Line crews of an electricity grid operator must find trees that grow too near overhead conductors. They need a survey hexacopter that flies along the line with a laser scanner and a mapping camera. It travels in a van, is made ready by one person without tools, and lands on rough grass in dry weather. People must be able to make the motors dead by hand before they come near the blades.

The operator already owns the instruments and batteries:
- Scanner: 75 mm across, 55 mm long, four M3 threads on a 44 mm square, 20 mm pilot.
- Camera: 92 x 44 x 42 mm, two M3 threads 60 mm apart.
- Battery: 22.2 V, 16 Ah, 1.9 kg, 78 x 220 x 52 mm.

The maker builds equipment in small series. It has machining, sheet-metal, welding, printing and assembly shops, and suppliers of castings, mouldings, composites, springs, coatings, electronics and flight components.

| Target | Value |
|---|---|
| Yearly volume | 50 |
| Instrument payload | 1.6 kg |
| Flight time with payload | 18 min |
| Take-off mass | at most 9.5 kg |
| Full thrust | at least 1.7 times the weight |
| Span over blade tips | at most 1,600 mm |
| Height, flying or packed | at most 650 mm |
| Packed, propellers on | within an 800 mm circle |
| Clearance under the instruments | at least 130 mm |
| Scanner's view | across the flight path, from straight down to level on both sides |
| Camera's view | straight down, clear to 40 degrees either side |
| Landing | 0.5 m/s descent; 235 N on one end of the landing gear |
| Hand leaning on an outer end | 60 N |

The designer's answer:

## Loads from the brief

I design for 8.0 kg at take-off. Each of six rotors then hovers at 78.5 / 6 = 13 N. At the 9.5 kg limit, 1.7 times the weight asks for 158 N, or 26.4 N per rotor, so I size for 27 N.

A touchdown at 0.5 m/s on stiff legs gives roughly 7 g. That is an estimate still to be tested. It puts 320 N on one leg, directed up and outward, and 230 N on the battery tray.

## Blades against span and flight time

The motors stand on a 1,000 mm circle and lean 6 degrees inward, because the arms rise 6 degrees. Propellers of 432 mm leave 65 mm between tips and span 1,425 mm.

Hover takes 0.3 N m at 3,900 rpm: 6 x 0.3 x 408 rad/s = 735 W at the shafts. With 85% efficiency and 45 W of electronics, that is about 41 A. Using 80% of the pack gives 0.8 x 16 / 41 = 0.31 h, or 18.7 minutes.

Full thrust takes 0.6 N m at 5,500 rpm. A 360 rpm/V outrunner gives 0.0265 N m/A, so it draws 23 A. It is rated at 0.45 N m steady and 0.75 peak, so full thrust is for gusts and climbs only. Direct drive needs no gearing.

## Main choices

| Choice | Taken | Alternative | Why it loses |
|---|---|---|---|
| Propeller | 432 mm | 381 mm | Hover power grows about as 1/diameter: some 16.5 min |
| | | 508 mm | With the same tip gap, the span is 1,650 mm |
| Packing | arms fold down | fold up | 394 mm pivot height + 355 mm of arm = 749 mm |
| | | fold sideways | The next pivot is 150 mm away, in the path of a 355 mm arm |
| Landing gear | two legs with skids, under the hub | a foot under each motor | Folded, 430 mm feet would point inward from a radius of about 230 mm and collide |
| Scanner mount | rigid box on rubber | gimbal | More mass, and its angles would have to be measured too |

## Folding on its own skids

An arm hangs 79 degrees below level when folded. From pivot to pod nose it is 389 mm long, so the pivot stands 393.5 mm up and the nose stops about 12 mm off the ground. This sets the leg length. With the propellers turned nearly across their arms, everything lies within about 710 mm.

Thrust presses each knuckle's end face onto its root block with 27 N x 0.355 m = 9.6 N m, so the latch carries no thrust. A hand on the pod's nose pulls the other way: 60 x 0.389 = 23 N m, or about 720 N on a 3 mm catch pin 32.5 mm above the pivot. A sprung hook with a 5-degree self-locking face holds it and takes up wear.

Two disc springs press the knuckle onto a friction washer with 900 N. That should give 1.5 N m against 1.1 N m of arm weight, so an arm stays where it is put. In the 22 x 1 mm carbon tube (331 mm³), the hand load gives 60 x 327 / 331 = 59 MPa.

## Taking a landing into two thin plates

The hub is two 7075 plates, 2.5 mm below and 1.5 mm above, 34 mm apart on six root blocks. At touchdown, 286 N up and 143 N outward on the skid give 286 x 0.059 + 143 x 0.393, or about 73 N m, at a side root block. A 7 mm leg plate ties leg and root block together, so both hub plates share it: 73 / 0.036 = 2.03 kN in each.

Half of that passes the outer screw holes in the upper plate, beside the latch slot: 1,015 / (2 x 5.6 x 1.5) = 60 MPa.

The 20 x 1.5 mm leg (375 mm³) sees 212 N across it at 335 mm, or 189 MPa. The 15 x 1.5 mm skid (196 mm³) sees 235 N at its end, 186 mm out, or 223 MPa. Both are carbon tube, to be proof-loaded.

## Battery and instruments under the hub

The deck is needed for antennas, so the pack lies below in a channel tray on two 12 mm rails. It slides in from the front against a padded stop, under two straps. Four silicone mounts below the tray carry the payload plate and sensor box.

The scanner lies on its side at the front, so it sweeps across the flight path. The inertial unit is dowelled to the back of the same plate, which keeps the two in line. The camera looks down behind the box.

## Power, leads and stopping

The pack feeds an anti-spark plug, then a distribution board between the hub plates, then one plug per arm. Pulling the main plug is the hard stop, and a button in a side panel holds the throttles at zero. Both lie inside the ring of propellers, so the pilot has to cut the motors by radio first. The motor path has no fuse, because none may open in flight.

Arm leads run inside root block, knuckle and tube to a controller in the motor pod. They have 20 mm of slack for the 14 mm that folding draws. The flight controller rides on soft balls at 26 Hz, below the rotors' 65 Hz. Satellite receivers stand on masts, away from the supply leads.

## Pieces at 50 a year

This volume repays no tooling except a simple rubber mould, so shapes come from mills, lasers and printers.

| Pieces | Material | Process | What it asks of the shape |
|---|---|---|---|
| Hub, payload plates | 7075-T6 | laser-cut | flat, one thickness |
| Leg plates | 7075-T6 | milled | flat |
| Root blocks, knuckles, latch levers, pods, leg blocks, tees, hangers, rail clamps, sensor box and lid | 6061-T6 | milled, anodised | rounded inside corners |
| Tray, brackets | 5052-H32 | laser-cut, bent | inside radius equal to the sheet's thickness |
| Pod covers, propeller plates | 5052-H32 | laser-cut | flat |
| Pivot pins | stainless 420 | turned, hardened, ground | plain shank |
| Posts, spacers | 6061-T6 | turned | round |
| Panels, controller plate | phenolic laminate | routed | rounded inside corners |
| Cover, camera housing, cradle, mast fittings | PA12 | printed | even walls |
| Skid caps | EPDM | moulded | bore 0.6 mm under the tube |
| Battery pads | EPDM | laser-cut | flat |
| Latch springs | stainless 304 | coiled | round wire |
| Boards | FR4 | etched, assembled | spacers under them |

Tubes, propellers, motors, controllers, plugs, mounts and antennas are bought.

## Building and mending

1. Root blocks, leg plates, leg blocks and legs go on the lower plate.
2. The board follows with its sockets and battery leads already soldered, together with the side panel that these leads pass through.
3. Rails and tray hang under the hub, with their clamps tightened last.
4. Each arm is built and tried on the bench, pinned in and plugged in.
5. The other five panels and the equipped upper plate close the hub.
6. Sensor box, battery and propellers come last.

With the battery out, an arm comes off by its pivot pin, after unplugging through an opening in the lower plate. A propeller comes off with two screws.

## Check against the brief

| Target | Verdict |
|---|---|
| 50 a year | met: no piece needs costly tooling |
| Payload 1.6 kg | not shown: scanner, camera, inertial unit and logger are entered at 0.7 kg, and only their box and fittings can make up the rest; if the buyer means instruments alone, take-off mass grows by 0.9 kg |
| 18 min | likely missed: 18.7 worked out at 8.0 kg, but only about 17.5 at 8.4 kg and less with the wiring, as hover power grows with mass to the power 1.5 |
| Mass 9.5 kg | not shown yet: 8.0 kg design mass; a piece-by-piece sum is nearer 8.4 before wiring, so add the wiring and weigh the first one |
| Thrust 1.7 | not shown up to the mass limit: by calculation 2.05 at 8.0 kg, in bursts, but 1.73 at 9.5 kg is too close for an unmeasured propeller, so measure its thrust on a stand |
| Span 1,600 mm | met: 1,425 |
| Height 650 mm | met: 580, to the whip tips |
| Packed 800 mm | met: about 710 |
| No tools | met: thumb latches, straps, one plug |
| Clearance 130 mm | met: 149, under the payload switch |
| Scanner's view | missed in part: each skid shades about 3 degrees (15 mm at 277 mm) |
| Camera's view | met to either side: clear to about 46 degrees; forward, the sensor box reaches 17 mm below the lens, so its edge may show in a wide picture |
| Landing | to be tested by drop and proof load, on rough grass too; folding there is missed, with 12 mm under the pods |
| Hand load 60 N | to be tested: the tube sees only 59 MPa, but the bending of the latch's 3 mm pins must be worked out first, and the latch and its pins need a proof load |
| Motors dead by hand | missed: plug and button are there, but a hand must reach in past the propellers, so the radio has to stop them first |
| Instruments and battery | met: all fit by their own threads and sizes (scanner holes on a 44 mm square round a 20 mm bore, camera holes 60 mm apart, an 84 mm tray for the 78 mm pack) |
| Dry weather | met: motors are open for cooling, so no rain |

Weak spots still open, to be settled before release:
- The lower plate alone would not hold a full touchdown, so the aircraft is never set down hard with its deck off; it needs a bench stand for that.
- In folding, the nearest blade passes a skid cap by only about 2 mm, so the skids must be moved or shortened.
- The folded pods hang only 12 mm up, so the arms can be folded only on flat ground; for rough grass the legs must grow by more than the arms in step 2.
- Full thrust exceeds the motors' steady rating: their supplier must say how long they bear 0.6 N m, or larger ones are needed.

## To be done next

The model that follows has none of this yet. Steps 1 and 2 hold up its release, and so does the buyer's answer to step 3.

1. Fit a pull handle on a boom between the front rotors, out past the blade tips, that opens a switch in the battery lead. It must fold into the packed circle and never open in flight, and its mass costs flight time.
2. Fit 483 mm propellers: 17.5 x 483 / 432 = 19.6 minutes at 8.4 kg, with a span of 3 x 483 + 2 x 65 = 1,579 mm. Arms grow by about 50 mm and legs by more, for folding on rough grass (past 70 mm the whips must be mounted lower, to stay within 650 mm), and the skids must move out, or they cut the camera's clear view to 39 degrees or less; motor torque, folding and landing loads must be worked out again, and the whole weighed with wiring and pull handle, as 18 minutes hold only up to 8.4 x (19.6 / 18)^(2/3) = 8.9 kg.
3. Ask the buyer: may the skids' blind strips stay, or be filled by a second pass alongside? And does the 1.6 kg include the sensor box? If not, take-off mass comes to 9.3 kg before wiring, too much for 18 minutes even after step 2, so mass must be saved or a shorter flight agreed.

design.py (build123d, millimetres) builds the pieces and their assembly, and ends with product, the parts list, where each made piece names the folder of its shop programs. Its other words: bodies: what moves as one, the first standing still; joins: how the copies of a body hold; joints: a tree, each at 0 in the pose drawn; stops: copies that meet at the end of a range; springs: their two ends; cables: drawn only; order: each copy with the way it comes from, and how far; show: about six seconds of the product at work; yearly: how many are made in a year; spec: the ratings, loads, sizes and flows of such a product; drives: what moves each axis; tools: tool points with their payload; balances: it walks, flies, swims or balances. Part 1 of 3:

FILE: design.py
"""Survey hexacopter: six folding arms, T-shaped skids and a side-lying laser scanner. The nose is -y."""

import functools
import math

from build123d import *


# Fasteners: ISO metric coarse, clearance holes to ISO 273, dowels to ISO 2338
PITCH = {2: 0.4, 2.5: 0.45, 3: 0.5, 4: 0.7, 5: 0.8}
CLEAR = {2: 2.4, 2.5: 2.9, 3: 3.4, 4: 4.5}
SLIT, LEAD_IN = 2, 0.5
DOWEL_D, SMALL_DOWEL_D, DOWEL_L, DOWEL_GRIP, DOWEL_PLAY, REAM_STOCK = 3, 2.5, 8, 0.02, 0.03, 0.2
DOWEL_SEAT, DOWEL_SLIP = DOWEL_D - DOWEL_GRIP, DOWEL_D + DOWEL_PLAY
SMA_D, SMA_HOLE, SMA_L = 6, 6.5, 11

# Hub
ARMS = range(6)
ARM_STEP = 360 / len(ARMS)
FLOOR_T, PLATE, THIN_PLATE = 2.5, 2, 1.5
FLOOR_Z, HUB_GAP, HUB_APOTHEM = 387, 34, 119
HUB_Z = FLOOR_Z - FLOOR_T
ROOF_Z = FLOOR_Z + HUB_GAP
DECK_Z = ROOF_Z + THIN_PLATE
PANEL_AT, PANEL_L, TAB_L, TAB_AT, TAB_PLAY, TAB_LEAD = 114, 86, 12, 24, 0.25, 0.8
INLET_AT, INLET_D, BUTTON_AT, PANEL_VENTS, PANEL_VENT = (-30, 19), 17, (4, 24), [(-3, 14), (24, 14)], (20, 14, 3)
PDB_D, BOARD_T, PDB_FEED_Y, PDB_FEED_PITCH, PDB_FEED_HOLE = 108, 1.6, -26, 14, 4.8
PDB_HOLES, BOARD_HOLE = [(x, y) for x in (-24, 24) for y in (-42, 42)], 3.2
PDB_PADS_R, PDB_PAD_PITCH, PDB_PAD_HOLE, SOCKET_TURN = 38, 7.2, 2.7, -ARM_STEP / 2  # XT60PW sockets, each half a step before its arm
PDB_SIGNAL_AT, PDB_CONTROLLER_AT, PDB_ACCESSORY_AT = (46, 13), (0, 19), (-20, 19)
XT60, XT60_BODY, XT60_NOSE, XT60_PLUG_L = (15.6, 8.2), 8, 7.4, 20
HAND_HOLE_R, HAND_HOLE, HAND_HOLE_ARMS = 72, 28, (0, 1, 3, 4)  # under the arms' plugs
SPACER_D, SPACER_L = 6, 10
PDB_Z = FLOOR_Z + SPACER_L

# Root block, about the fold's pivot
PIVOT_R, PIVOT_D, PIVOT_HEAD_D, PIVOT_PLAY, CHEEK_R = 150, 6, 9, 0.03, 6.5
PIVOT_Z = FLOOR_Z + CHEEK_R
ROOT_W, ROOT_FACE, ROOT_BACK, FORK_PLAY = 38, -8, -33, 0.3
ROOT_TOP = HUB_GAP - CHEEK_R
ROOT_WINDOW, WINDOW_EDGE = (22, 26, 4.5), 1  # cable way: width, height, corner radius
ROOT_HOLES, ROOT_THREAD = [(x, y) for x in (-29, -13) for y in (-15, 15)], 8
ROOT_DOWELS, ROOT_DOWEL_DEPTH = [(-21, -15), (-21, 15)], 6.2
LUG_W, LUG_GAP, LUG_BACK, LUG_TOP, CATCH = 16, 8.4, -16.5, 35.5, (-13, 32.5)
WASHER, DISC, DISC_CONE, DISCS = (13, 6.1, 1), (12.5, 6.2, 0.7), 0.15, 2  # disc springs DIN 2093 A 12.5, at half their free cone of 0.3

# Arm, about the pivot: x runs out along the tube
RISE, FOLD = 6, 85
AXIS_Z, MOTOR_X = 14, 355
ARM_D, TUBE_WALL, SLEEVE_D, SEAT_PLAY = 22, 1, 26, 0.1
SLEEVE_TOP = AXIS_Z + SLEEVE_D / 2
FORK_SIDES = (-SLEEVE_D / 2 - WASHER[2], SLEEVE_D / 2 + WASHER[2] + FORK_PLAY)
HEAD_END, TUBE_START, KNUCKLE_END, EYE_R, FACE_LOW, THROAT = 12, 22, 62, 7.5, 18, (0.5, 12.05, 4.5)
WIRE_BORE, THROAT_BORE, BUSH_X = 18, 12.5, 15
BUSH_BORE, BUSH_FLANGE, BUSH_LINER = 9, 6, 12
KEEL_W, KEEL_Z, KEEL_START, BELLY_Z, KEEL_SCREWS = 12, -5, 36, -1.5, [(45, -1), (56, -1)]
PEG_AT, PEG_HOLE, SCREW_SEAT, SCREW_BORE = 6, 3.3, 5, 6.2  # the locating screw stands PEG_AT from each end of a tube
LATCH_AT, LATCH_SWING, LATCH_SPARE, EAR_R = (28, 33), 7, 2.5, 3.5
LEVER_W, LEVER_RIB, LEVER_UNDER, LEVER_TOP, LEVER_BROW, LEVER_NOSE, LEVER_TAIL = 20, 8, 39, 41, 43, -20, 82
HOOK_TIP, HOOK_THROAT, LEVER_TOE, LEVER_HEEL, RIB_END = 30.3, 36.7, 3, 42, 51
# 2.15 N/mm: 13 N as fitted, and 7 to 11 N at the lever's tail
SPRING_X, SPRING_D, SPRING_WIRE, SPRING_L, SPRING_FREE, SPRING_COILS, SPRING_SEAT, SPRING_POCKET = 57, 7, 0.8, 14.5, 20.5, 7, 26, 7.4

# Motor pod, about the crossing of arm and motor axes
POD_R, POD_NOSE, POD_NECK, POD_END = 25, (19, 15), -28, -66
POD_TOP, POD_UNDER, POD_ROOF, POD_WALL, POD_COVER_T = SLEEVE_D / 2, -11.5, 3.8, 1.6, 1.5
POD_LUG_W, POD_LUG_Z, POD_LUG_END, POD_PAD_Z, POD_SLIT_END = 11, 18.5, -48, 15.5, -42
POD_SCREWS = [(-61.5, 14.5), (-52.5, 14.5)]
POD_COVER_HOLES, POD_BOSS_R = [(0, 21.5), (0, -21.5), (30.5, 0)], 3.3
LAMP_X, LAMP_HOLE, SHAFT_HOLE = 20, 6, 10
TUBE_L = MOTOR_X + POD_NECK - TUBE_START

# Motor, from the pod's top face: base pattern 4 x M3 on 25, propeller seat 4 mm pilot and 2 x M3 at 12
MOTOR_D, BASE_T, BASE_RIM, MOTOR_PCD, VENT_D, VENT_R = 45, 4.5, 6.5, 25, 8, 15
STEM_D, STACK_Z, STACK_H, STATOR_D, SLOTS, POLES, AIR_GAP, WINDING = 13, 7, 12, 40, 24, 22, 0.3, 2
RING_ID, BELL_Z, BELL_RIM, BELL_EDGE, BELL_TOP, BELL_SEAT_D = 43, 21.5, 21, 25, 28, 22
SPOKES, WINDOW_R, WINDOW_W, WINDOW_ARC = 6, 15.5, 7, 22
SHAFT_D, SHAFT_FOOT, SHAFT_TOP = 4, -3, 33.5
PROP_D, PROP_HUB_D, PROP_HUB_T, PROP_BOLTS, PROP_PLATE_D, PROP_PLATE_T = 432, 28, 5, 12, 32, 2
PROP_HOLES = [(0, SHAFT_D + 0.05), (-PROP_BOLTS / 2, 3.2), (PROP_BOLTS / 2, 3.2)]  # x, diameter
# radius, chord, blade angle, thickness, height of the leading edge, camber in per cent
BLADE = [(8, 22, 0, 4.6, 2.5, 0), (17, 25, 3, 4.3, 3, 0), (28, 29, 11, 4, 3.2, 2), (40, 38, 19, 3.8, 3.4, 4), (54, 43, 21.5, 3.6, 3.5, 4.5), (80, 44, 16, 3.2, 3.3, 4.5),
         (110, 41, 12, 2.8, 3, 4.5), (140, 36, 9.5, 2.4, 3, 4.5), (170, 29, 8, 2, 3, 4.5), (195, 22, 7, 1.6, 3, 4.5), (208, 15, 6.5, 1.2, 3, 4.5), (PROP_D / 2, 7, 6, 0.8, 2.8, 4.5)]
SECTION = [(1, 0.12), (0.7, 0.62), (0.3, 1), (0.1, 0.78), (0.025, 0.44)]  # shares of the chord and of the thickness, from the trailing edge
PROP_ANGLES = (125, 140, 150, 142, 113, 60)
PROP_STOWED = 98  # nearly across its arm, so that each folded blade lies over its neighbour's
CLOCKWISE, SIDE_ARMS = (0, 2, 4), (0, 3)  # the side arms carry the lamps and stand over the legs

# Landing gear, about the middle of a skid: z runs up the leg, x outboard
TRACK, SPLAY, LEG_D, SKID_D, GEAR_WALL, SKID_L = 376, 15, 20, 15, 1.5, 442
CAP_D, CAP_L, CAP_DEPTH, CAP_GRIP = 22, 24, 19, 0.6
LEG_PLATE_T, LEG_PLATE_HOLE = 7, 16
LEG_PLATE_Z = HUB_Z - LEG_PLATE_T
LEG_TOP = (LEG_PLATE_Z - CAP_D / 2) / math.cos(math.radians(SPLAY))
LEG_TOP_X = TRACK / 2 - LEG_TOP * math.sin(math.radians(SPLAY))
LEG_START, LEG_END, SOCKET_START, SOCKET_END = 10, 363, 335, 365
SOCKET_D, SOCKET_KEEL, SOCKET_PAD, SOCKET_SLIT, SOCKET_SCREW_X, SOCKET_SCREWS = 25, -18.5, 14.5, 21, -14.5, (5, 15)  # slit and screws count from the mouth
LEG_HEAD, LEG_HOLES, LEG_THREAD = (38, 32), [(x, y) for x in (-11, 11) for y in (-12, 12)], 8
TEE_D, TEE_L, TEE_H, TEE_SHOULDER, TEE_EAR_L, TEE_EAR_X, TEE_SCREW_X, TEE_SLIT = 18, 70, 36, 9.5, 11, 15, 11.5, 21
TEE_SCREWS = [side * (TEE_L - TEE_EAR_L) / 2 for side in (-1, 1)]

# Payload rails: 12 mm tubes at 155 mm centres
RAIL_D, RAIL_X, RAIL_Z, RAIL_FRONT, RAIL_L = 12, 77.5, 318, -64, 148
CLAMP_T, CLAMP_R, JAW_W, JAW_Z, JAW_SCREW_Z = 8, 9, 13, -14, -10
HANGER_Y, HANGER_STEM, HANGER_HEAD, HANGER_HOLES, HANGER_THREAD = 54, 6, (22, 9), (-7, 7), 7
CLAMP_Y, CLAMP_TOP, CLAMP_W, CLAMP_HOLES, CLAMP_THREAD = 31, 10, 26, (-9.5, 9.5), 6.5
SHEET_T, BEND_R = 2, 2
TRAY_Z = RAIL_Z + CLAMP_TOP
TRAY_W, TRAY_DROP, TRAY_LIP, TRAY_SHORT, STOP_W, STOP_FOOT = 84, 15, 9, 6, 40, 4  # the bay is 67.5 high, for packs of up to 82 x 65
TRAY_WINDOWS, TRAY_WINDOW_W = [(-101, 24), (-18, 70), (64, 22)], 40  # y, length
BATTERY, BATTERY_Y, PAD, PAD_T = (78, 220, 52), -18, (74, 218), 2
TRAY_FLOOR_Z = TRAY_Z - TRAY_DROP + SHEET_T
BATTERY_Z = TRAY_FLOOR_Z + PAD_T
STRAP_W, STRAP_T, STRAP_Y, STRAP_SLOT = 20, 1.2, (-72, 35), (38.5, 21, 5.5)  # a slot's inner edge, length and height
DAMPER_D, DAMPER_L, DAMPER_X, DAMPER_Y, BRACKET_BOLT_X, BRACKET_BOLT_Y = 20, 30, 55, (-57, 40), 52, (-22, 20)
CARRIER_Z = TRAY_Z - DAMPER_L - THIN_PLATE
REAR_CAMERA_Y, CRADLE_T, CRADLE_AXIS = 72, 2.5, (17, 14)

# Sensor box, about the scanner's axis in the lid's back face: z runs aft
BOX_W, BOX_H, BOX_L, BOX_R, BOX_WALL, BOX_Y, BOX_Z = 122, 100, 74, 11, 2.5, -27, 215
BOX_SCREWS, BOX_BOSS_R, BOX_THREAD = [(x, y) for x in (-53, 53) for y in (-42, 42)], 4, 8
BOX_UPPER_BOSS_Y = 40
BOX_SIDE_SCREWS, BOX_SIDE_THREAD, LID_T, LID_WEB, EAR_TOP, EAR_SCREW, EAR_THREAD = (35, 63), 7, 6, 2.5, 74, 64, 7
LID_POCKETS = [(-42, 0, 28, 66), (42, 0, 28, 66), (0, -37, 52, 17), (0, 37, 52, 17)]  # x, y, width, height
LID_DOWELS, LID_DOWEL_DEPTH = [(-57.5, -38), (57.5, 38)], 5
SCANNER_D, SCANNER_BANDS, SCANNER_PILOT = 74, (18, 49, 55), 20
SCANNER_HOLES = [(x, y) for x in (-22, 22) for y in (-22, 22)]
IMU_HOLES, IMU_DOWELS, IMU_SEAT, IMU_SLOT = [(-22, 0), (22, 0)], [(-13, -13), (13, 13)], 3, 1
LOGGER_HOLES = [(x, z) for x in (-34, 34) for z in (26, 62)]
SWITCH_AT, LED_Z, LED_Y, PORT_AT, PORT, PORT_SCREWS = (20, 9), 25, (-5, -16, -27), (4, 56), (26, 12), (-19, 19)
BOX_GROMMET_AT, GROMMET_HOLE, LED_HOLE, SWITCH_HOLE = (0, 10), 12, 5.1, 6.2
REGULATOR, REGULATOR_AT, REGULATOR_HOLES = (64, 36), (-10, 38), [(x, y) for x in (-27, 27) for y in (-13, 13)]
REGULATOR_R, REGULATOR_GAP, GAP_PAD, CONVERTER_AT = 2, 3, (28, 14), (-8, -1.5)
FEED_PLUG_AT, SWITCH_PLUG_AT, LOGGER_PLUG_AT, LED_PADS = (-15, -13), (6, -13), (10, 12.3), [(-28, y) for y in (3.5, 0, -3.5)]
CAMERA_HOUSE, CAMERA_Y, CAMERA_WALL, LENS_D = (114, 60, 48), 13, 2, 40
CAMERA_SCREWS = [(x, CAMERA_Y + y) for x in (-52, 52) for y in (-22, 16)]
CAMERA_HOLES, CAMERA_LEAD_AT, VIDEO_AT = [(-30, CAMERA_Y), (30, CAMERA_Y)], (0, 18), (20, 34)
CAMERA_PLUG, PLUG_SHELL, PLUG_WINDOW = (12, 7, 18), (8.3, 2.5, 6), (20, 12)  # USB-C
BRACKET_FLANGE, BRACKET_LOW, BRACKET_TOP_END = 21, 35, 56

# Avionics deck
COVER, COVER_DRAFT, COVER_R, COVER_WALL = (124, 112, 38), 5, 9, 1.6
COVER_POSTS, POST_L, POST_THREAD = [(x, y) for x in (-48, 48) for y in (-42, 42)], 35, 8
PILOT_PLATE, PILOT_DAMPERS = (52, 98), [(x, y) for x in (-20, 20) for y in (-43, 43)]
BALL_D, BALL_L, BALL_NECK, BALL_LIP = 12, 10, 6, 9  # 0.5 N/mm each: the controller's 73 g ring at 26 Hz, under the rotors' 65 in hover
RADIO_X, DECK_SLOT_Y = 42, 44
MAST_AT, MAST_LEAN, MAST_TURN, MAST_D, MAST_L, MAST_START, MAST_BOLTS, FOOT_T = (70, -68), 15, 37, 10, 76, 3, (-12, 12), 4.5
MAST_HEAD_D, MAST_HEAD_Z, PUCK_T, PRINT_PLAY = 50, 81, 6, 0.3
MAST_WAY = MAST_D - 2 * TUBE_WALL
WHIPS, WHIP_L = [(-91, 53), (26, 70), (90, -42)], 157
STUB_TURN, STUB_SIDE, STUB_FOOT, STUB_RISER, STUB_AT, STUB_H, STUB_W, STUB_T, STUB_BOLTS = 150, 26, 82, 114, 148, 20, 20, 3, (88, 102)


def turned(x, y, angle):
    c, s = math.cos(math.radians(angle)), math.sin(math.radians(angle))
    return x * c - y * s, x * s + y * c


def facing(point, way):
    """The place whose z axis points that way from the point."""
    return Plane(origin=point, z_dir=way).location


def belt(*wheels):
    """The face inside a belt led anticlockwise round (x, y, radius) wheels; radius 0 is a corner."""
    runs = []
    for (x0, y0, r0), (x1, y1, r1) in zip(wheels, wheels[1:] + wheels[:1]):
        out = math.atan2(y1 - y0, x1 - x0) - math.acos((r0 - r1) / math.hypot(x1 - x0, y1 - y0))
        n = Vector(math.cos(out), math.sin(out))
        runs.append((Vector(x0, y0) + n * r0, Vector(x1, y1) + n * r1))
    edges = []
    for (a, b), (c, _), wheel in zip(runs, runs[1:] + runs[:1], wheels[1:] + wheels[:1]):
        edges.append(Edge.make_line(a, b))
        if wheel[2]:
            edges.append(Edge.make_tangent_arc(b, (b - a).normalized(), c))
    return Face(Wire(edges))


def outline(*corners):
    """The face inside anticlockwise (x, y) or (x, y, fillet radius) corners."""
    wheels = []
    for before, here, after in zip(corners[-1:] + corners[:-1], corners, corners[1:] + corners[:1]):
        at, radius = Vector(*here[:2]), here[2] if len(here) > 2 else 0
        back, on = (Vector(*before[:2]) - at).normalized(), (Vector(*after[:2]) - at).normalized()
        if radius:
            at += (back + on).normalized() * radius / math.sin(math.radians(back.get_angle(on)) / 2)
        wheels.append((at.X, at.Y, math.copysign(radius, on.cross(back).Z)))
    return belt(*wheels)


def both_sides(*corners):
    """An outline that is symmetric about x = 0, from its right half, listed upward."""
    return outline(*corners, *((-c[0], *c[1:]) for c in reversed(corners)))


def tapped(size, depth):
    """Blind threads at the current locations, drilled three pitches deeper."""
    Hole(size / 2, depth)
    Hole((size - PITCH[size]) / 2, depth + 3 * PITCH[size])


def seat(diameter, depth):
    """A bore with its lead-in at the current locations."""
    Cylinder(diameter / 2, depth, align=DOWN, mode=Mode.SUBTRACT)
    Cone(diameter / 2, diameter / 2 + LEAD_IN, LEAD_IN, align=DOWN, mode=Mode.SUBTRACT)


def dowel_seat(diameter, depth):
    """Blind reamed seats at the current locations; a dowel stops where the reamer ended."""
    seat(diameter - DOWEL_GRIP, depth)
    Hole((diameter - REAM_STOCK) / 2, depth + 1)


UP, DOWN = (Align.CENTER, Align.CENTER, Align.MIN), (Align.CENTER, Align.CENTER, Align.MAX)


# ---- Hub

def hub_outline():
    tip, half = PIVOT_R + ROOT_FACE - 0.5, ROOT_W / 2 + 0.5
    root = (HUB_APOTHEM - half * math.sin(math.radians(ARM_STEP / 2))) / math.cos(math.radians(ARM_STEP / 2))
    corners = ((root, -half, 10), (tip, -half, 3), (tip, half, 3), (root, half, 10))
    return outline(*((*turned(x, y, k * ARM_STEP), r) for k in ARMS for x, y, r in corners))


ROOT_SCREW_AT = [turned(PIVOT_R + x, y, k * ARM_STEP) for k in ARMS for x, y in ROOT_HOLES]
ROOT_DOWEL_AT = [turned(PIVOT_R + x, y, k * ARM_STEP) for k in ARMS for x, y in ROOT_DOWELS]
SIDE_SCREW_AT = [turned(PIVOT_R + x, y, k * ARM_STEP) for k in SIDE_ARMS for x, y in ROOT_HOLES]
LEG_SCREW_AT = [(side * (LEG_TOP_X + x), side * y) for side in (1, -1) for x, y in LEG_HOLES]
HANGER_AT = [(x, y) for x in (RAIL_X, -RAIL_X) for y in (-HANGER_Y, HANGER_Y)]
HANGER_SCREW_AT = [(x + dx, y) for x, y in HANGER_AT for dx in HANGER_HOLES]
MAST_FRAMES = [Pos(side * MAST_AT[0], MAST_AT[1]) * Rot(0, 0, -side * MAST_TURN) for side in (1, -1)]
MAST_BOLT_AT = [tuple((frame * Pos(x, 0)).position)[:2] for frame in MAST_FRAMES for x in MAST_BOLTS]
STUB_BOLT_AT = [turned(x, STUB_SIDE, STUB_TURN) for x in STUB_BOLTS]
PANEL_SLOTS = [Rot(0, 0, (k + 0.5) * ARM_STEP) * Pos(PANEL_AT, y) * Rot(0, 0, 90) for k in ARMS for y in (-TAB_AT, TAB_AT)]


def make_lower_plate():
    with BuildPart() as plate:
        with BuildSketch():
            add(hub_outline())
            with Locations(PANEL_SLOTS):
                SlotCenterToCenter(TAB_L + TAB_PLAY, PLATE + TAB_PLAY, mode=Mode.SUBTRACT)
            Circle(24, mode=Mode.SUBTRACT)  # vent and cable way
            with Locations((0, -78), (0, 78)):
                RectangleRounded(64, 36, 10, mode=Mode.SUBTRACT)
        extrude(amount=FLOOR_T)
        with Locations(*ROOT_SCREW_AT, *LEG_SCREW_AT, *HANGER_SCREW_AT, *PDB_HOLES):
            Hole(CLEAR[3] / 2)
        with Locations([(x, y, FLOOR_T) for x, y in ROOT_DOWEL_AT]):
            seat(DOWEL_SLIP, FLOOR_T)
        with Locations([turned(HAND_HOLE_R, 0, k * ARM_STEP + SOCKET_TURN) for k in HAND_HOLE_ARMS]):
            Hole(HAND_HOLE / 2)
    return plate.part


def make_upper_plate():
    with BuildPart() as plate:
        with BuildSketch():
            add(hub_outline())
            with Locations(PANEL_SLOTS):
                SlotCenterToCenter(TAB_L + TAB_PLAY, PLATE + TAB_PLAY, mode=Mode.SUBTRACT)
            with PolarLocations(PIVOT_R + ROOT_FACE, len(ARMS)):
                RectangleRounded(38, LEVER_W + 1, 2.5, mode=Mode.SUBTRACT)  # room for catch and lever
            RectangleRounded(36, 56, 8, mode=Mode.SUBTRACT)
            with Locations((0, -DECK_SLOT_Y), (0, DECK_SLOT_Y)):
                SlotOverall(24, 14, mode=Mode.SUBTRACT)  # cable ways
            with GridLocations(2 * RADIO_X, 64, 2, 2):
                SlotOverall(18, 8, mode=Mode.SUBTRACT)
        extrude(amount=THIN_PLATE)
        with Locations(*ROOT_SCREW_AT, *COVER_POSTS, *MAST_BOLT_AT, *STUB_BOLT_AT):
            Hole(CLEAR[3] / 2)
        with Locations(PILOT_DAMPERS):
            Hole(BALL_NECK / 2)
        with Locations(WHIPS):
            Hole(SMA_HOLE / 2)
        with Locations(MAST_FRAMES):
            Hole(MAST_WAY / 2)
    return plate.part


def panel(hole_at=None, hole_d=0, vents=()):
    """A wall between two root blocks; its four pointed tabs stand in the plates' slots."""
    tab = [(TAB_L / 2 - TAB_LEAD, -THIN_PLATE), (TAB_L / 2, TAB_LEAD - THIN_PLATE), (TAB_L / 2, 0)]
    tab = [(-x, y) for x, y in reversed(tab)] + tab
    low = [(-PANEL_L / 2, 0), *((at + x, y) for at in (-TAB_AT, TAB_AT) for x, y in tab), (PANEL_L / 2, 0)]
    with BuildPart() as wall:
        with BuildSketch():
            add(outline(*low, *((x, HUB_GAP - y) for x, y in reversed(low))))
            with Locations([(x + dx, y) for x in (-TAB_AT, TAB_AT) for dx in (-TAB_L / 2 - 1.2, TAB_L / 2 + 1.2) for y in (0, HUB_GAP)]):
                Circle(1.2, mode=Mode.SUBTRACT)  # reliefs at the tabs' roots
            for at in vents:
                with Locations(at):
                    RectangleRounded(*PANEL_VENT, mode=Mode.SUBTRACT)
        extrude(amount=PLATE)
        if hole_at:
            with Locations(hole_at):
                Hole(hole_d / 2)
    return wall.part


def make_side_panel():
    return panel()


def make_inlet_panel():
    return panel(INLET_AT, INLET_D, PANEL_VENTS)


def make_button_panel():
    return panel(BUTTON_AT, SWITCH_HOLE)


def make_root_block():
    """Stands between the hub plates. Its face stops the arm under thrust, its lugs carry the catch pin."""
    with BuildPart() as block:
        with BuildSketch(Plane.XZ):
            add(belt((ROOT_BACK, -CHEEK_R, 0), (0, 0, CHEEK_R), (ROOT_FACE, LUG_TOP, 0), (ROOT_BACK, LUG_TOP, 0)))
        extrude(amount=ROOT_W / 2, both=True)
        with BuildSketch(Plane.XY.offset(ROOT_TOP)):
            Rectangle(100, 100)
            with Locations([((LUG_BACK + ROOT_FACE) / 2, side * (LUG_W + LUG_GAP) / 4) for side in (1, -1)]):
                Rectangle(ROOT_FACE - LUG_BACK, (LUG_W - LUG_GAP) / 2, mode=Mode.SUBTRACT)
        extrude(amount=LUG_TOP, mode=Mode.SUBTRACT)
        with BuildSketch(Plane.YZ.offset(ROOT_FACE)):
            with Locations((sum(FORK_SIDES) / 2, 0)):
                Rectangle(FORK_SIDES[1] - FORK_SIDES[0], 100)
        extrude(amount=20, mode=Mode.SUBTRACT)
        with BuildSketch(Plane.YZ.offset(ROOT_FACE)):
            with Locations((0, WINDOW_Z)):
                RectangleRounded(*ROOT_WINDOW)
        extrude(amount=ROOT_BACK - ROOT_FACE, mode=Mode.SUBTRACT)
        chamfer(block.faces().sort_by(Axis.X)[0].inner_wires()[0].edges(), WINDOW_EDGE)
        with Locations(facing((0, ROOT_W / 2, 0), (0, 1, 0))):
            seat(PIVOT_HEAD_D, ROOT_W / 2)
            Hole(PIVOT_D / 2)
        with Locations(facing((CATCH[0], LUG_W / 2, CATCH[1]), (0, 1, 0))):
            seat(DOWEL_SEAT, LUG_W)
        with Locations([facing((x, y, z), (0, 0, way)) for x, y in ROOT_HOLES for z, way in ((ROOT_TOP, 1), (-CHEEK_R, -1))]):
            tapped(3, ROOT_THREAD)
        with Locations([facing((x, y, -CHEEK_R), (0, 0, -1)) for x, y in ROOT_DOWELS]):
            dowel_seat(DOWEL_D, ROOT_DOWEL_DEPTH)
    return block.part


WINDOW_Z = ROOT_TOP - HUB_GAP / 2
PIVOT_HEAD, PIVOT_SHANK, PIVOT_THREAD = (PIVOT_HEAD_D - PIVOT_PLAY, 6), (PIVOT_D - PIVOT_PLAY, 34), 9
PIVOT_SLOT = (1.5, 1.5)


def make_pivot_pin():
    """Shoulder bolt with an M5 end; z = 0 is under its head, which slides in the near cheek.
    The disc springs under its nut draw the knuckle onto the far cheek with 900 N. That leaves no side play, and the friction washer
    there brakes the fold with 1.5 N m or more, against 1.1 of the arm's weight: an arm stays where it is put."""
    (head_d, head_t), (d, length) = PIVOT_HEAD, PIVOT_SHANK
    tip = -length - PIVOT_THREAD
    with BuildPart() as pin:
        with BuildSketch(Plane.XZ):
            add(outline((0, tip), (2, tip), (2.5, tip + 0.5), (2.5, -length), (d / 2 - 0.3, -length), (d / 2, -length + 0.3), (d / 2, 0),
                        (head_d / 2, 0), (head_d / 2, head_t - 0.5), (head_d / 2 - 0.5, head_t), (0, head_t)))
        revolve()
        with Locations((0, 0, head_t)):
            Box(PIVOT_HEAD_D, *PIVOT_SLOT, align=DOWN, mode=Mode.SUBTRACT)
    return pin.part


def make_spacer():
    with BuildPart() as spacer:
        Cylinder(SPACER_D / 2, SPACER_L, align=UP)
        chamfer(spacer.edges().filter_by(GeomType.CIRCLE), 0.3)
        Hole(3 / 2)
    return spacer.part


def make_cover_post():
    with BuildPart() as post:
        Cylinder(SPACER_D / 2, POST_L, align=UP)
        chamfer(post.edges().filter_by(GeomType.CIRCLE), 0.3)
        with Locations(facing((0, 0, POST_L), (0, 0, 1)), facing((0, 0, 0), (0, 0, -1))):
            tapped(3, POST_THREAD)
    return post.part


def make_distribution_board():
    with BuildPart() as board:
        Cylinder(PDB_D / 2, BOARD_T, align=UP)
        with Locations(PDB_HOLES):
            Hole(BOARD_HOLE / 2)
        with Locations([(side * PDB_FEED_PITCH / 2, PDB_FEED_Y) for side in (1, -1)]):
            Hole(PDB_FEED_HOLE / 2)
        with Locations([turned(PDB_PADS_R, side * PDB_PAD_PITCH / 2, k * ARM_STEP + SOCKET_TURN) for k in ARMS for side in (1, -1)]):
            Hole(PDB_PAD_HOLE / 2)
    return board.part


# ---- Arm

def make_knuckle():
    """Clamps the tube. Its end face lies on the root block in flight, its heel when the arm is folded.
    The leads leave through the lined throat, and wrap the round eye as it folds, clear of every edge and of the end face."""
    face_low = turned(ROOT_FACE, FACE_LOW, -RISE)
    face_top = (face_low[0] + (SLEEVE_TOP - face_low[1]) * math.tan(math.radians(RISE)), SLEEVE_TOP)
    heel = [turned(ROOT_FACE, z, FOLD - RISE) for z in (-3, -CHEEK_R)]
    foot = 4.5  # radius of the inside corners
    ear_foot = [(LATCH_AT[0] + side * (EAR_R + foot + 0.5), SLEEVE_TOP + foot, -foot) for side in (1, -1)]
    shoulder = [(side * (LUG_W / 2 + 6.5), SLEEVE_TOP + 2, -6.5) for side in (1, -1)]
    with BuildPart() as knuckle:
        with BuildSketch(Plane.XZ):
            add(belt((*face_top, 0), (*face_low, 0), (*THROAT[:2], -THROAT[2]), (0, 0, EYE_R), (*heel[0], 0), (*heel[1], 0), (HEAD_END + 2, BELLY_Z - foot, -foot),
                     (KEEL_START - 2, BELLY_Z - foot, -foot), (KEEL_START + 4, KEEL_Z, 0), (KNUCKLE_END, KEEL_Z, 0), (KNUCKLE_END, SLEEVE_TOP, 0),
                     ear_foot[0], (*LATCH_AT, EAR_R), ear_foot[1]))
        extrude(amount=SLEEVE_D / 2, both=True)
        with BuildSketch(Plane.YZ.offset(HEAD_END)):
            Rectangle(100, 100)
            add(belt((-KEEL_W / 2, KEEL_Z, 0), (KEEL_W / 2, KEEL_Z, 0), (0, AXIS_Z, SLEEVE_D / 2 - 0.1), shoulder[0], (LUG_W / 2, LEVER_UNDER, 0),
                     (-LUG_W / 2, LEVER_UNDER, 0), shoulder[1], (0, AXIS_Z, SLEEVE_D / 2 - 0.1)), mode=Mode.SUBTRACT)
        extrude(amount=KNUCKLE_END, mode=Mode.SUBTRACT)
        with Locations((LATCH_AT[0], 0, SLEEVE_TOP)):
            Box(30, LUG_GAP, 20, align=UP, mode=Mode.SUBTRACT)
        with Locations(facing((KNUCKLE_END, 0, AXIS_Z), (1, 0, 0))):
            seat(ARM_D + SEAT_PLAY, KNUCKLE_END - TUBE_START)
            Hole(WIRE_BORE / 2, KNUCKLE_END - BUSH_X)
            Hole(THROAT_BORE / 2)
        with BuildSketch(Plane.XY.offset(KEEL_Z)):
            with Locations((KNUCKLE_END, 0)):
                SlotOverall(2 * (KNUCKLE_END - KEEL_START), SLIT)
        extrude(amount=AXIS_Z - KEEL_Z, mode=Mode.SUBTRACT)
        with Locations(facing((0, SLEEVE_D / 2, 0), (0, 1, 0))):
            seat(PIVOT_D, SLEEVE_D)
        with Locations(facing((LATCH_AT[0], LUG_W / 2, LATCH_AT[1]), (0, 1, 0))):
            seat(DOWEL_SEAT, LUG_W)
        clamp_holes(KEEL_SCREWS)
        with Locations((TUBE_START + PEG_AT, 0, BELLY_Z)):
            Hole(3 / 2, 6)
        with Locations((SPRING_X, 0, SPRING_SEAT)):
            Cylinder(SPRING_POCKET / 2, 2, align=UP, mode=Mode.SUBTRACT)
    return knuckle.part


def clamp_holes(places):
    """M3 across a slit: counterbore and clearance on the +y side, thread on the other."""
    with Locations([facing((x, SCREW_SEAT, z), (0, 1, 0)) for x, z in places]):
        Cylinder(SCREW_BORE / 2, SLEEVE_D / 2, align=UP, mode=Mode.SUBTRACT)
        Hole(CLEAR[3] / 2, SCREW_SEAT)
        Hole(3 / 2, SLEEVE_D)


HOOK_FACE = [turned(CATCH[0] - DOWEL_D / 2, z, -RISE) for z in (HOOK_TIP, HOOK_THROAT)]


def make_latch_lever():
    """The hook's face is a self-locking wedge of 5 degrees to its swing. The spring drives it down behind the catch pin until the knuckle's end face
    is tight on the root block, with LATCH_SPARE degrees left for scatter and wear before the toe lands. The heel lands when the tail is pressed."""
    tip, throat = HOOK_FACE
    toe, heel = (tuple(a + b for a, b in zip(LATCH_AT, turned(x - LATCH_AT[0], SLEEVE_TOP - LATCH_AT[1], angle))) for x, angle in ((LEVER_TOE, -LATCH_SPARE), (LEVER_HEEL, LATCH_SWING)))
    with BuildPart() as lever:
        with BuildSketch(Plane.XZ):
            add(outline((LEVER_NOSE, LEVER_UNDER), (LEVER_TAIL, LEVER_UNDER, 0.8), (LEVER_TAIL, LEVER_TOP, 0.8), (LEVER_HEEL, LEVER_BROW), (LEVER_NOSE, LEVER_BROW, 1.5)))
        extrude(amount=LEVER_W / 2, both=True)
        with BuildSketch(Plane.XZ):
            add(outline((LEVER_NOSE, LEVER_UNDER), (tip[0] - 1, tip[1]), tip, (*throat, 2.1), (throat[0] + 7, throat[1], 2.1), toe, (LATCH_AT[0], SLEEVE_TOP + 0.6), heel,
                        (RIB_END, LEVER_UNDER, 4.2), (RIB_END + 2, LEVER_UNDER), (RIB_END, LEVER_TOP), (LEVER_NOSE + 2, LEVER_TOP)))
        extrude(amount=LEVER_RIB / 2, both=True)
        with Locations(facing((LATCH_AT[0], LEVER_RIB / 2, LATCH_AT[1]), (0, 1, 0))):
            seat(DOWEL_SLIP, LEVER_RIB)
        with Locations((SPRING_X, 0, SPRING_SEAT + SPRING_L)):
            Cylinder(SPRING_POCKET / 2, SPRING_L, align=DOWN, mode=Mode.SUBTRACT)
    return lever.part


def make_latch_spring():
    with BuildPart() as spring:
        Cylinder(SPRING_D / 2, SPRING_L, align=UP)
        Hole(SPRING_D / 2 - SPRING_WIRE)
    return spring.part


def tube(diameter, wall, length, pegs=()):
    """Stock carbon tube, bought cut to length. pegs: the side and height of each locating screw's hole"""
    with BuildPart() as part:
        with BuildSketch():
            Circle(diameter / 2)
            Circle(diameter / 2 - wall, mode=Mode.SUBTRACT)
        extrude(amount=length)
        for side, z in pegs:
            with Locations(facing((side * diameter / 2, 0, z), (side, 0, 0))):
                Hole(PEG_HOLE / 2, 2 * wall)
    return part.part


def make_arm_tube():
    return tube(ARM_D, TUBE_WALL, TUBE_L, [(1, PEG_AT), (-1, TUBE_L - PEG_AT)])


def make_leg_tube():
    return tube(LEG_D, GEAR_WALL, LEG_END - LEG_START, [(1, PEG_AT), (1, LEG_END - LEG_START - PEG_AT)])


def make_skid():
    return tube(SKID_D, GEAR_WALL, SKID_L)


def make_rail():
    return tube(RAIL_D, TUBE_WALL, RAIL_L)


def make_mast():
    return tube(MAST_D, TUBE_WALL, MAST_L)


def pod_outline(inset=0):
    nose_x, nose_r = POD_NOSE
    neck = SLEEVE_D / 2 - inset
    return belt((POD_NECK + inset, -neck, 0), (0, 0, POD_R - inset), (nose_x, 0, nose_r - inset), (0, 0, POD_R - inset), (POD_NECK + inset, neck, 0))


def make_motor_pod():
    """Carries the motor, houses its controller and clamps on the tube."""
    nose_x, nose_r = POD_NOSE
    with BuildSketch() as room:
        add(belt((0, 0, POD_R - POD_WALL), (nose_x, 0, nose_r - POD_WALL)))
        with Locations(POD_COVER_HOLES):
            Circle(POD_BOSS_R, mode=Mode.SUBTRACT)
        fillet([v for v in room.vertices() if any(abs(math.dist((v.X, v.Y), p) - POD_BOSS_R) < 0.01 for p in POD_COVER_HOLES)], 4.2)
    with BuildPart() as pod:
        with BuildSketch(Plane.XY.offset(POD_UNDER)):
            add(pod_outline())
        extrude(amount=POD_TOP - POD_UNDER)
        with BuildSketch(Plane.YZ.offset(POD_END)):
            add(belt((0, 0, SLEEVE_D / 2 - 0.1), (POD_LUG_W / 2, POD_LUG_Z, 0), (-POD_LUG_W / 2, POD_LUG_Z, 0)))
        extrude(amount=POD_NECK - POD_END)
        with Locations(((POD_LUG_END + POD_NECK) / 2, 0, POD_PAD_Z)):
            Box(POD_NECK - POD_LUG_END, SLEEVE_D, 10, align=UP, mode=Mode.SUBTRACT)
        with Locations(((POD_LUG_END + POD_SLIT_END + 2) / 2, 0, POD_TOP)):
            Box(POD_SLIT_END + 2 - POD_LUG_END, SLEEVE_D, 10, align=UP, mode=Mode.SUBTRACT)
        with BuildSketch(Plane.XY.offset(POD_UNDER)):
            add(room.sketch)
        extrude(amount=POD_TOP - POD_ROOF - POD_UNDER, mode=Mode.SUBTRACT)
        with Locations(facing((POD_END, 0, 0), (-1, 0, 0))):
            seat(ARM_D + SEAT_PLAY, POD_NECK - POD_END)
            Hole(WIRE_BORE / 2, -POD_END - 18)
        with BuildSketch():
            with Locations((POD_END, 0)):
                SlotOverall(2 * (POD_SLIT_END - POD_END), SLIT)
        extrude(amount=POD_LUG_Z, mode=Mode.SUBTRACT)
        clamp_holes(POD_SCREWS)
        with Locations((POD_NECK - PEG_AT, 0, POD_PAD_Z)):
            Hole(3 / 2, 6)
        with Locations((0, 0, POD_TOP)):
            Hole(SHAFT_HOLE / 2, POD_ROOF)
            with PolarLocations(MOTOR_PCD / 2, 4, 45):
                Hole(CLEAR[3] / 2, POD_ROOF)
            with Locations((-VENT_R, 0), (VENT_R, 0)):
                Hole(VENT_D / 2, POD_ROOF)
        with Locations([facing((x, y, POD_UNDER), (0, 0, -1)) for x, y in POD_COVER_HOLES]):
            tapped(2.5, 6)
    return pod.part


def make_pod_cover():
    """Spreads the controller's heat."""
    with BuildPart() as cover:
        with BuildSketch():
            add(pod_outline(0.4))
            with GridLocations(1, 29, 1, 2):
                SlotOverall(20, 3, mode=Mode.SUBTRACT)  # vents
        extrude(amount=POD_COVER_T)
        with Locations(POD_COVER_HOLES):
            Hole(CLEAR[2.5] / 2)
        with Locations((LAMP_X, 0)):
            Hole(LAMP_HOLE / 2)
    return cover.part


# ---- Motor and propeller: both are bought complete and balanced

BASE_THREADS = [((*turned(MOTOR_PCD / 2, 0, 45 + 90 * k), 0), (0, 0, -1), BASE_T) for k in range(4)]
BELL_THREADS = [((side * PROP_BOLTS / 2, 0, BELL_TOP), (0, 0, 1), BELL_TOP - BELL_Z) for side in (1, -1)]


def make_motor_base():
    r, bore, top = MOTOR_D / 2, SHAFT_D / 2 + 0.02, STACK_Z + STACK_H  # its two ball bearings are inside
    with BuildPart() as base:
        with BuildSketch(Plane.XZ):
            add(outline((bore, 0), (r - 0.5, 0), (r, 0.5), (r, BASE_RIM), (RING_ID / 2, BASE_RIM), (RING_ID / 2, BASE_T), (STEM_D / 2, BASE_T), (STEM_D / 2, top), (bore, top)))
        revolve()
        with Locations([at for at, _, _ in BASE_THREADS]):
            Hole(3 / 2)
        with PolarLocations(VENT_R, 4):
            Hole(VENT_D / 2)
    return base.part


def make_bell():
    r = MOTOR_D / 2
    with BuildPart() as bell:
        with BuildSketch(Plane.XZ):
            add(outline((0, BELL_Z), (RING_ID / 2, BELL_Z), (RING_ID / 2, BELL_RIM), (r, BELL_RIM), (r, BELL_EDGE), (r - 3, BELL_TOP - 1),
                        (BELL_SEAT_D / 2 + 1, BELL_TOP - 0.5), (BELL_SEAT_D / 2, BELL_TOP), (0, BELL_TOP)))
        revolve()
        with BuildSketch(Plane.XY.offset(BELL_Z)):
            with PolarLocations(0, SPOKES):
                SlotArc(Edge.make_circle(WINDOW_R, start_angle=-WINDOW_ARC / 2, end_angle=WINDOW_ARC / 2), WINDOW_W)
        extrude(amount=BELL_TOP - BELL_Z, mode=Mode.SUBTRACT)
        Hole(SHAFT_D / 2)
        with Locations([at for at, _, _ in BELL_THREADS]):
            Hole(3 / 2)
    return bell.part


def make_motor_shaft():
    with BuildPart() as shaft:
        with Locations((0, 0, SHAFT_FOOT)):
            Cylinder(SHAFT_D / 2, SHAFT_TOP - SHAFT_FOOT, align=UP)
        chamfer(shaft.edges().filter_by(GeomType.CIRCLE), 0.3)
        with Locations((0, 0, -0.05)):
            Cylinder(3.5, 1, align=DOWN)  # shim and clip
    return shaft.part


def airfoil(row, hand):
    """A cambered section with a round nose. hand 1 turns anticlockwise."""
    radius, chord, angle, thickness, height, camber = row

    def point(along, up):
        rise = chord * (4 * along * (1 - along) * camber / 100 - along * math.tan(math.radians(angle)))
        return Vector(radius, hand * (0.45 - along) * chord, height + rise + up * thickness / 2)

    points = [*(point(along, up) for along, up in SECTION), point(0, 0), *(point(along, -up) for along, up in reversed(SECTION))]
    return Face(Wire([Edge.make_spline(points), Edge.make_line(points[-1], points[0])]))


def propeller(hand):
    """17 x 5.8 inch: 14 N at 3,900 rpm, 28 N at 5,500."""
    with BuildPart() as blade:
        loft([airfoil(row, hand) for row in BLADE])
    with BuildPart() as prop:
        Cylinder(PROP_HUB_D / 2, PROP_HUB_T, align=UP)
        with PolarLocations(0, 2):
            add(blade.part)
        for x, diameter in PROP_HOLES:
            with Locations((x, 0)):
                Hole(diameter / 2)
    return prop.part


def make_anticlockwise_propeller():
    return propeller(1)


def make_clockwise_propeller():
    return propeller(-1)


def make_propeller_plate():
    with BuildPart() as plate:
        Cylinder(PROP_PLATE_D / 2, PROP_PLATE_T, align=UP)
        Hole(CLEAR[4] / 2)
        with PolarLocations(PROP_BOLTS / 2, 2):
            Hole(CLEAR[3] / 2)
    return plate.part


# ---- Landing gear

LEG_FACE = Pos(0, 0, LEG_TOP) * Rot(0, SPLAY, 0)


def socket_outline():
    """A leg's socket, with a keel inboard for the clamp screws and a pad outboard for the locating screw."""
    barrel = (0, 0, SOCKET_D / 2 - 0.1)
    return belt((SOCKET_KEEL, -KEEL_W / 2, 0), barrel, (SOCKET_PAD, -4, 0), (SOCKET_PAD, 4, 0), barrel, (SOCKET_KEEL, KEEL_W / 2, 0))


def socket_screws(mouth, floor):
    """The (x, z) of a socket's two clamp screws, and the height of its locating screw."""
    inward = math.copysign(1, floor - mouth)
    return [(SOCKET_SCREW_X, mouth + inward * at) for at in SOCKET_SCREWS], floor - inward * PEG_AT


def leg_socket(mouth, floor):
    """The leg's seat between two heights, its slit and its screws."""
    screws, peg = socket_screws(mouth, floor)
    with Locations(facing((0, 0, mouth), (0, 0, mouth - floor))):
        seat(LEG_D + SEAT_PLAY, abs(mouth - floor))
    with Locations((SOCKET_KEEL, 0, mouth)):
        Box(SOCKET_D, SLIT, 2 * SOCKET_SLIT, mode=Mode.SUBTRACT)
    clamp_holes(screws)
    with Locations(facing((SOCKET_PAD, 0, peg), (1, 0, 0))):
        Hole(3 / 2, 6)


def make_leg_block():
    with BuildPart() as block:
        with BuildSketch(Plane.XY.offset(SOCKET_START)):
            add(socket_outline())
        extrude(amount=SOCKET_END - SOCKET_START)
        with BuildSketch(Plane.XY.offset(SOCKET_END)):
            RectangleRounded(*LEG_HEAD, 3)
        extrude(amount=25)
        split(bisect_by=Plane(LEG_FACE), keep=Keep.BOTTOM)
        leg_socket(SOCKET_START, LEG_END)
        with Locations((0, 0, LEG_END)):
            Hole(WIRE_BORE / 2)
        with Locations([LEG_FACE * Pos(x, y) for x, y in LEG_HOLES]):
            tapped(3, LEG_THREAD)
    return block.part


LEG_PLATE_HOLES = [(LEG_TOP_X + x, y) for x, y in LEG_HOLES] + [(PIVOT_R + x, y) for x, y in ROOT_HOLES]


def make_leg_plate():
    """Ties a leg block to the root block beside it, so that both hub plates take the landing."""
    start, end = LEG_TOP_X - LEG_HEAD[0] / 2 - 1, PIVOT_R + ROOT_FACE - 0.5
    with BuildPart() as plate:
        with BuildSketch():
            with Locations(((start + end) / 2, 0)):
                RectangleRounded(end - start, ROOT_W + 1, 3)
        extrude(amount=LEG_PLATE_T)
        with Locations(LEG_PLATE_HOLES):
            Hole(CLEAR[3] / 2)
        with Locations((LEG_TOP_X, 0)):
            Hole(LEG_PLATE_HOLE / 2)
    return plate.part


def make_tee():
    """Clamps the leg in its socket, and the skid at both ends of its barrel."""
    r, foot = TEE_D / 2, 4.2  # foot: radius of the inside corners
    ear_foot = [(r - 0.5, side * (KEEL_W / 2 + foot), -foot) for side in (-1, 1)]
    with BuildPart() as tee:
        with BuildSketch(Plane.XZ):
            add(belt((0, 0, r), ear_foot[0], (TEE_EAR_X, -KEEL_W / 2, 0), (TEE_EAR_X, KEEL_W / 2, 0), ear_foot[1]))
        extrude(amount=TEE_L / 2, both=True)
        with Locations((r + 0.5, 0, 0)):
            Box(TEE_EAR_X, TEE_L - 2 * TEE_EAR_L, TEE_D, align=(Align.MIN, Align.CENTER, Align.CENTER), mode=Mode.SUBTRACT)
        with BuildSketch(Plane.XZ):
            add(belt((0, 0, r + 0.5), (TEE_EAR_X, -KEEL_W / 2, 0), (TEE_EAR_X, TEE_H, 0), (SOCKET_KEEL, TEE_H, 0), (SOCKET_KEEL, LEG_START + PEG_AT, 0)))
        extrude(amount=SOCKET_D / 2, both=True)
        with BuildSketch(Plane.XY.offset(TEE_SHOULDER)):
            Rectangle(100, 100)
            add(socket_outline(), mode=Mode.SUBTRACT)
        extrude(amount=TEE_H, mode=Mode.SUBTRACT)
        leg_socket(TEE_H, LEG_START)
        with Locations(facing((0, TEE_L / 2, 0), (0, 1, 0))):
            seat(SKID_D + SEAT_PLAY, TEE_L)
        with Locations([(TEE_EAR_X / 2, side * TEE_L / 2) for side in (1, -1)]):
            Box(TEE_EAR_X, 2 * TEE_SLIT, SLIT, mode=Mode.SUBTRACT)
        with Locations([(TEE_SCREW_X, y, KEEL_W / 2) for y in TEE_SCREWS]):
            Hole(CLEAR[3] / 2, KEEL_W / 2)
            Hole(3 / 2, KEEL_W)
    return tee.part


def make_skid_cap():
    """Pushed on; its bore is smaller than the tube."""
    with BuildPart() as cap:
        with BuildSketch(Plane.XZ):
            bore = (SKID_D - CAP_GRIP) / 2
            add(outline((bore, 0), (CAP_D / 2, 0), (CAP_D / 2, CAP_L, 6), (0, CAP_L), (0, CAP_DEPTH), (bore, CAP_DEPTH)))
        revolve()
    return cap.part


# ---- Rails, battery tray and payload carrier

def rail_jaws():
    """The rail's bore, the slit under it and the screw across."""
    with Locations((0, 0, CLAMP_T / 2), facing((0, 0, -CLAMP_T / 2), (0, 0, -1))):
        seat(RAIL_D + SEAT_PLAY, CLAMP_T)
    with Locations((0, JAW_Z / 2)):
        Box(SLIT, -JAW_Z, 2 * CLAMP_T, mode=Mode.SUBTRACT)
    with Locations(facing((JAW_W / 2, JAW_SCREW_Z, 0), (1, 0, 0))):
        Hole(CLEAR[3] / 2, JAW_W / 2)
        Hole(3 / 2, JAW_W + 2)


def make_hanger():
    top, (head_w, head_h) = HUB_Z - RAIL_Z, HANGER_HEAD
    with BuildPart() as hanger:
        with BuildSketch():
            add(both_sides((JAW_W / 2, JAW_Z, 1), (JAW_W / 2, -6.5, 2.5), (CLAMP_R, -3.5, 3), (CLAMP_R, 5, 8), (HANGER_STEM / 2, 12, 6),
                           (HANGER_STEM / 2, top - head_h - 8, 6), (head_w / 2, top - head_h - 2, 2), (head_w / 2, top)))
        extrude(amount=CLAMP_T / 2, both=True)
        rail_jaws()
        with Locations([facing((x, top, 0), (0, 1, 0)) for x in HANGER_HOLES]):
            tapped(3, HANGER_THREAD)
    return hanger.part


def make_rail_clamp():
    with BuildPart() as clamp:
        with BuildSketch():
            add(both_sides((JAW_W / 2, JAW_Z, 1), (JAW_W / 2, -6.5, 2.5), (CLAMP_W / 2, 0, 3), (CLAMP_W / 2, CLAMP_TOP)))
        extrude(amount=CLAMP_T / 2, both=True)
        rail_jaws()
        with Locations([facing((x, CLAMP_TOP, 0), (0, 1, 0)) for x in CLAMP_HOLES]):
            tapped(3, CLAMP_THREAD)
    return clamp.part


CLAMP_AT = [(x, y) for x in (RAIL_X, -RAIL_X) for y in (-CLAMP_Y, CLAMP_Y)]
TRAY_SCREW_AT = [(x + dx, y) for x, y in CLAMP_AT for dx in CLAMP_HOLES]
DAMPER_AT = [(x, y) for y in DAMPER_Y for x in (DAMPER_X, -DAMPER_X)]
BRACKET_BOLT_AT = [(x, y) for y in BRACKET_BOLT_Y for x in (BRACKET_BOLT_X, -BRACKET_BOLT_X)]

BATTERY_FRONT, BATTERY_BACK = BATTERY_Y - BATTERY[1] / 2, BATTERY_Y + BATTERY[1] / 2
STOP_Y, STOP_H = BATTERY_BACK + PAD_T + 1, TRAY_DROP - SHEET_T - BEND_R  # 1 to spare for a long pack
STOP_ROOT = [(STOP_W / 2, BATTERY_BACK - TRAY_SHORT, STOP_FOOT), (STOP_W / 2, STOP_Y - BEND_R)]
TRAY_EDGE, TRAY_EAR, TRAY_WING = TRAY_W / 2 + SHEET_T + TRAY_LIP, DAMPER_X + 12, RAIL_X + CLAMP_W / 2 + 1
TRAY_PLAN = [(TRAY_EDGE, BATTERY_FRONT + TRAY_SHORT, 4), (TRAY_EDGE, DAMPER_Y[0] - 26, 8), (TRAY_EAR, DAMPER_Y[0] - 8, 8), (TRAY_EAR, -CLAMP_Y - 10, 4),
             (TRAY_WING, -CLAMP_Y - 8, 4), (TRAY_WING, -CLAMP_Y + 8, 4), (RAIL_X - 4, -CLAMP_Y + 17, 6), (RAIL_X - 4, CLAMP_Y - 17, 6), (TRAY_WING, CLAMP_Y - 8, 4),
             (TRAY_WING, CLAMP_Y + 8, 4), (TRAY_EAR, CLAMP_Y + 14, 6), (TRAY_EDGE, DAMPER_Y[1] + 22, 8), (TRAY_EDGE, BATTERY_BACK - TRAY_SHORT, 4)]


def make_battery_tray():
    """A channel that hangs between the rails by its wings. Its walls guide the pack, and the tongue at its tail stops it."""
    inside, outside, floor, outer_r = TRAY_W / 2, TRAY_W / 2 + SHEET_T, SHEET_T - TRAY_DROP, BEND_R + SHEET_T
    slot_x, slot_l, slot_h = STRAP_SLOT
    with BuildPart() as tray:
        with BuildSketch(Plane.XZ):
            add(both_sides((outside, -TRAY_DROP, outer_r), (outside, 0, BEND_R), (TRAY_WING, 0), (TRAY_WING, SHEET_T), (inside, SHEET_T, outer_r), (inside, floor, BEND_R)))
        extrude(amount=BATTERY[1], both=True)
        with BuildSketch():
            add(both_sides(*TRAY_PLAN, *STOP_ROOT))
            for y, length in TRAY_WINDOWS:
                with Locations((0, y)):
                    RectangleRounded(TRAY_WINDOW_W, length, 8, mode=Mode.SUBTRACT)
        extrude(amount=TRAY_DROP, both=True, mode=Mode.INTERSECT)
        with BuildSketch(Plane.YZ):
            root, back = BATTERY_BACK - TRAY_SHORT, STOP_Y + SHEET_T
            add(outline((root, -TRAY_DROP), (back, -TRAY_DROP, outer_r), (back, 0), (STOP_Y, 0), (STOP_Y, floor, BEND_R), (root, floor)))
        extrude(amount=STOP_W / 2, both=True)
        with Locations([(side * (slot_x + outside) / 2, y, -TRAY_DROP) for side in (1, -1) for y in STRAP_Y]):
            Box(outside - slot_x, slot_l, slot_h, align=UP, mode=Mode.SUBTRACT)
        with Locations(TRAY_SCREW_AT):
            Hole(CLEAR[3] / 2)
        with Locations(DAMPER_AT):
            Hole(CLEAR[4] / 2)
    return tray.part


def make_battery_pad():
    """Lines the tray's floor and laps its cut ends; it keeps the pack from sliding under its straps."""
    with BuildPart() as pad:
        with BuildSketch():
            RectangleRounded(*PAD, 3)
        extrude(amount=PAD_T)
    return pad.part


def make_stop_pad():
    """Keeps the pack's soft end off the tongue."""
    with BuildPart() as pad:
        Box(STOP_W + 2, STOP_H + 1, PAD_T, align=(Align.CENTER, Align.MIN, Align.MIN))
    return pad.part


def make_payload_plate():
    ear = DAMPER_X + 11
    with BuildPart() as plate:
        with BuildSketch():
            add(both_sides((40, -122, 8), (40, DAMPER_Y[0] - 24, 8), (ear, DAMPER_Y[0] - 8, 8), (ear, DAMPER_Y[1] + 12, 10)))
            with Locations((0, -4)):
                RectangleRounded(60, 66, 12, mode=Mode.SUBTRACT)  # cable way
        extrude(amount=THIN_PLATE)
        with Locations(*DAMPER_AT, *BRACKET_BOLT_AT):
            Hole(CLEAR[4] / 2)
    return plate.part


def make_camera_cradle():
    """Holds the tail camera on a rail clamp, between two cheeks."""
    y, z = CRADLE_AXIS
    with BuildPart() as cradle:
        with BuildSketch():
            with Locations((0, 9)):
                RectangleRounded(CLAMP_W + 1, 28, 3)
        extrude(amount=CRADLE_T)
        with BuildSketch(Plane.YZ.offset(11), Plane.YZ.offset(-11 - CRADLE_T)):
            add(belt((5, 0, 0), (20, 0, 0), (y, z, 5)))
        extrude(amount=CRADLE_T)
        with Locations([(x, 0) for x in CLAMP_HOLES]):
            Hole(CLEAR[3] / 2)
        with Locations(Plane.YZ * Pos(y, z)):
            Hole(CLEAR[2] / 2)
    return cradle.part


# ---- Sensor box. In its pieces y is up, z runs aft and x points to -x of the aircraft

def box_room():
    """The upper corners' bosses reach further down, round the side screws' blind holes."""
    w, h = BOX_W / 2 - BOX_WALL, BOX_H / 2 - BOX_WALL
    x, y = BOX_SCREWS[-1]
    boss, tool = BOX_BOSS_R, 8.5
    lower, upper = ([(w - tool, at - boss - tool, tool), (x, at, -boss), (x - boss - tool, h - tool, tool)] for at in (y, BOX_UPPER_BOSS_Y))
    half = [(a, -b, r) for a, b, r in reversed(lower)] + upper
    return belt(*half, *((-a, b, r) for a, b, r in reversed(half)))


def make_sensor_box():
    with BuildPart() as box:
        with BuildSketch():
            RectangleRounded(BOX_W, BOX_H, BOX_R)
        extrude(amount=BOX_L)
        extrude(box_room(), BOX_L - BOX_WALL, dir=(0, 0, 1), mode=Mode.SUBTRACT)
        with Locations([facing((x, y, 0), (0, 0, -1)) for x, y in BOX_SCREWS]):
            tapped(3, BOX_THREAD)
        with Locations([facing((x, y, 0), (0, 0, -1)) for x, y in LID_DOWELS]):
            dowel_seat(SMALL_DOWEL_D, LID_DOWEL_DEPTH)
        with Locations([facing((side * BOX_W / 2, BOX_SIDE_Y, z), (side, 0, 0)) for side in (1, -1) for z in BOX_SIDE_SCREWS]):
            tapped(3, BOX_SIDE_THREAD)
        with Locations([(x, y, BOX_L) for x, y in CAMERA_SCREWS]):
            Hole(CLEAR[3] / 2, BOX_WALL)
        with BuildSketch(Plane.XY.offset(BOX_L)):  # the camera's plug goes in from inside
            with Locations(CAMERA_LEAD_AT):
                SlotOverall(*PLUG_WINDOW)
        extrude(amount=-BOX_WALL, mode=Mode.SUBTRACT)
        with Locations(Plane.XZ.offset(-BOX_H / 2)):
            with Locations(LOGGER_HOLES):
                Hole(CLEAR[3] / 2, BOX_WALL)
            with Locations(BOX_GROMMET_AT):
                Hole(GROMMET_HOLE / 2, BOX_WALL)
        with Locations(Plane.XZ.offset(BOX_H / 2)):
            with Locations(REGULATOR_SCREW_AT):
                Hole(CLEAR[3] / 2, BOX_WALL)
            with Locations((-SWITCH_AT[0], SWITCH_AT[1])):
                Hole(SWITCH_HOLE / 2, BOX_WALL)
        with Locations([Plane.YZ.offset(BOX_W / 2) * Pos(y, LED_Z) for y in LED_Y]):
            Hole(LED_HOLE / 2, BOX_WALL + 1)
        with Locations([Plane.YZ.offset(BOX_W / 2) * Pos(*at) for at in PORT_SCREW_AT]):
            Hole(CLEAR[3] / 2, BOX_WALL)
        with BuildSketch(Plane.YZ.offset(BOX_W / 2)):
            with Locations(PORT_AT):
                SlotOverall(*PORT)
        extrude(amount=-BOX_WALL, mode=Mode.SUBTRACT)
    return box.part


BOX_SIDE_Y = BOX_H / 2 - BOX_R - 0.5
PORT_SCREW_AT = [(PORT_AT[0] + y, PORT_AT[1]) for y in PORT_SCREWS]
REGULATOR_SCREW_AT = [(-REGULATOR_AT[0] - x, REGULATOR_AT[1] + z) for x, z in REGULATOR_HOLES]
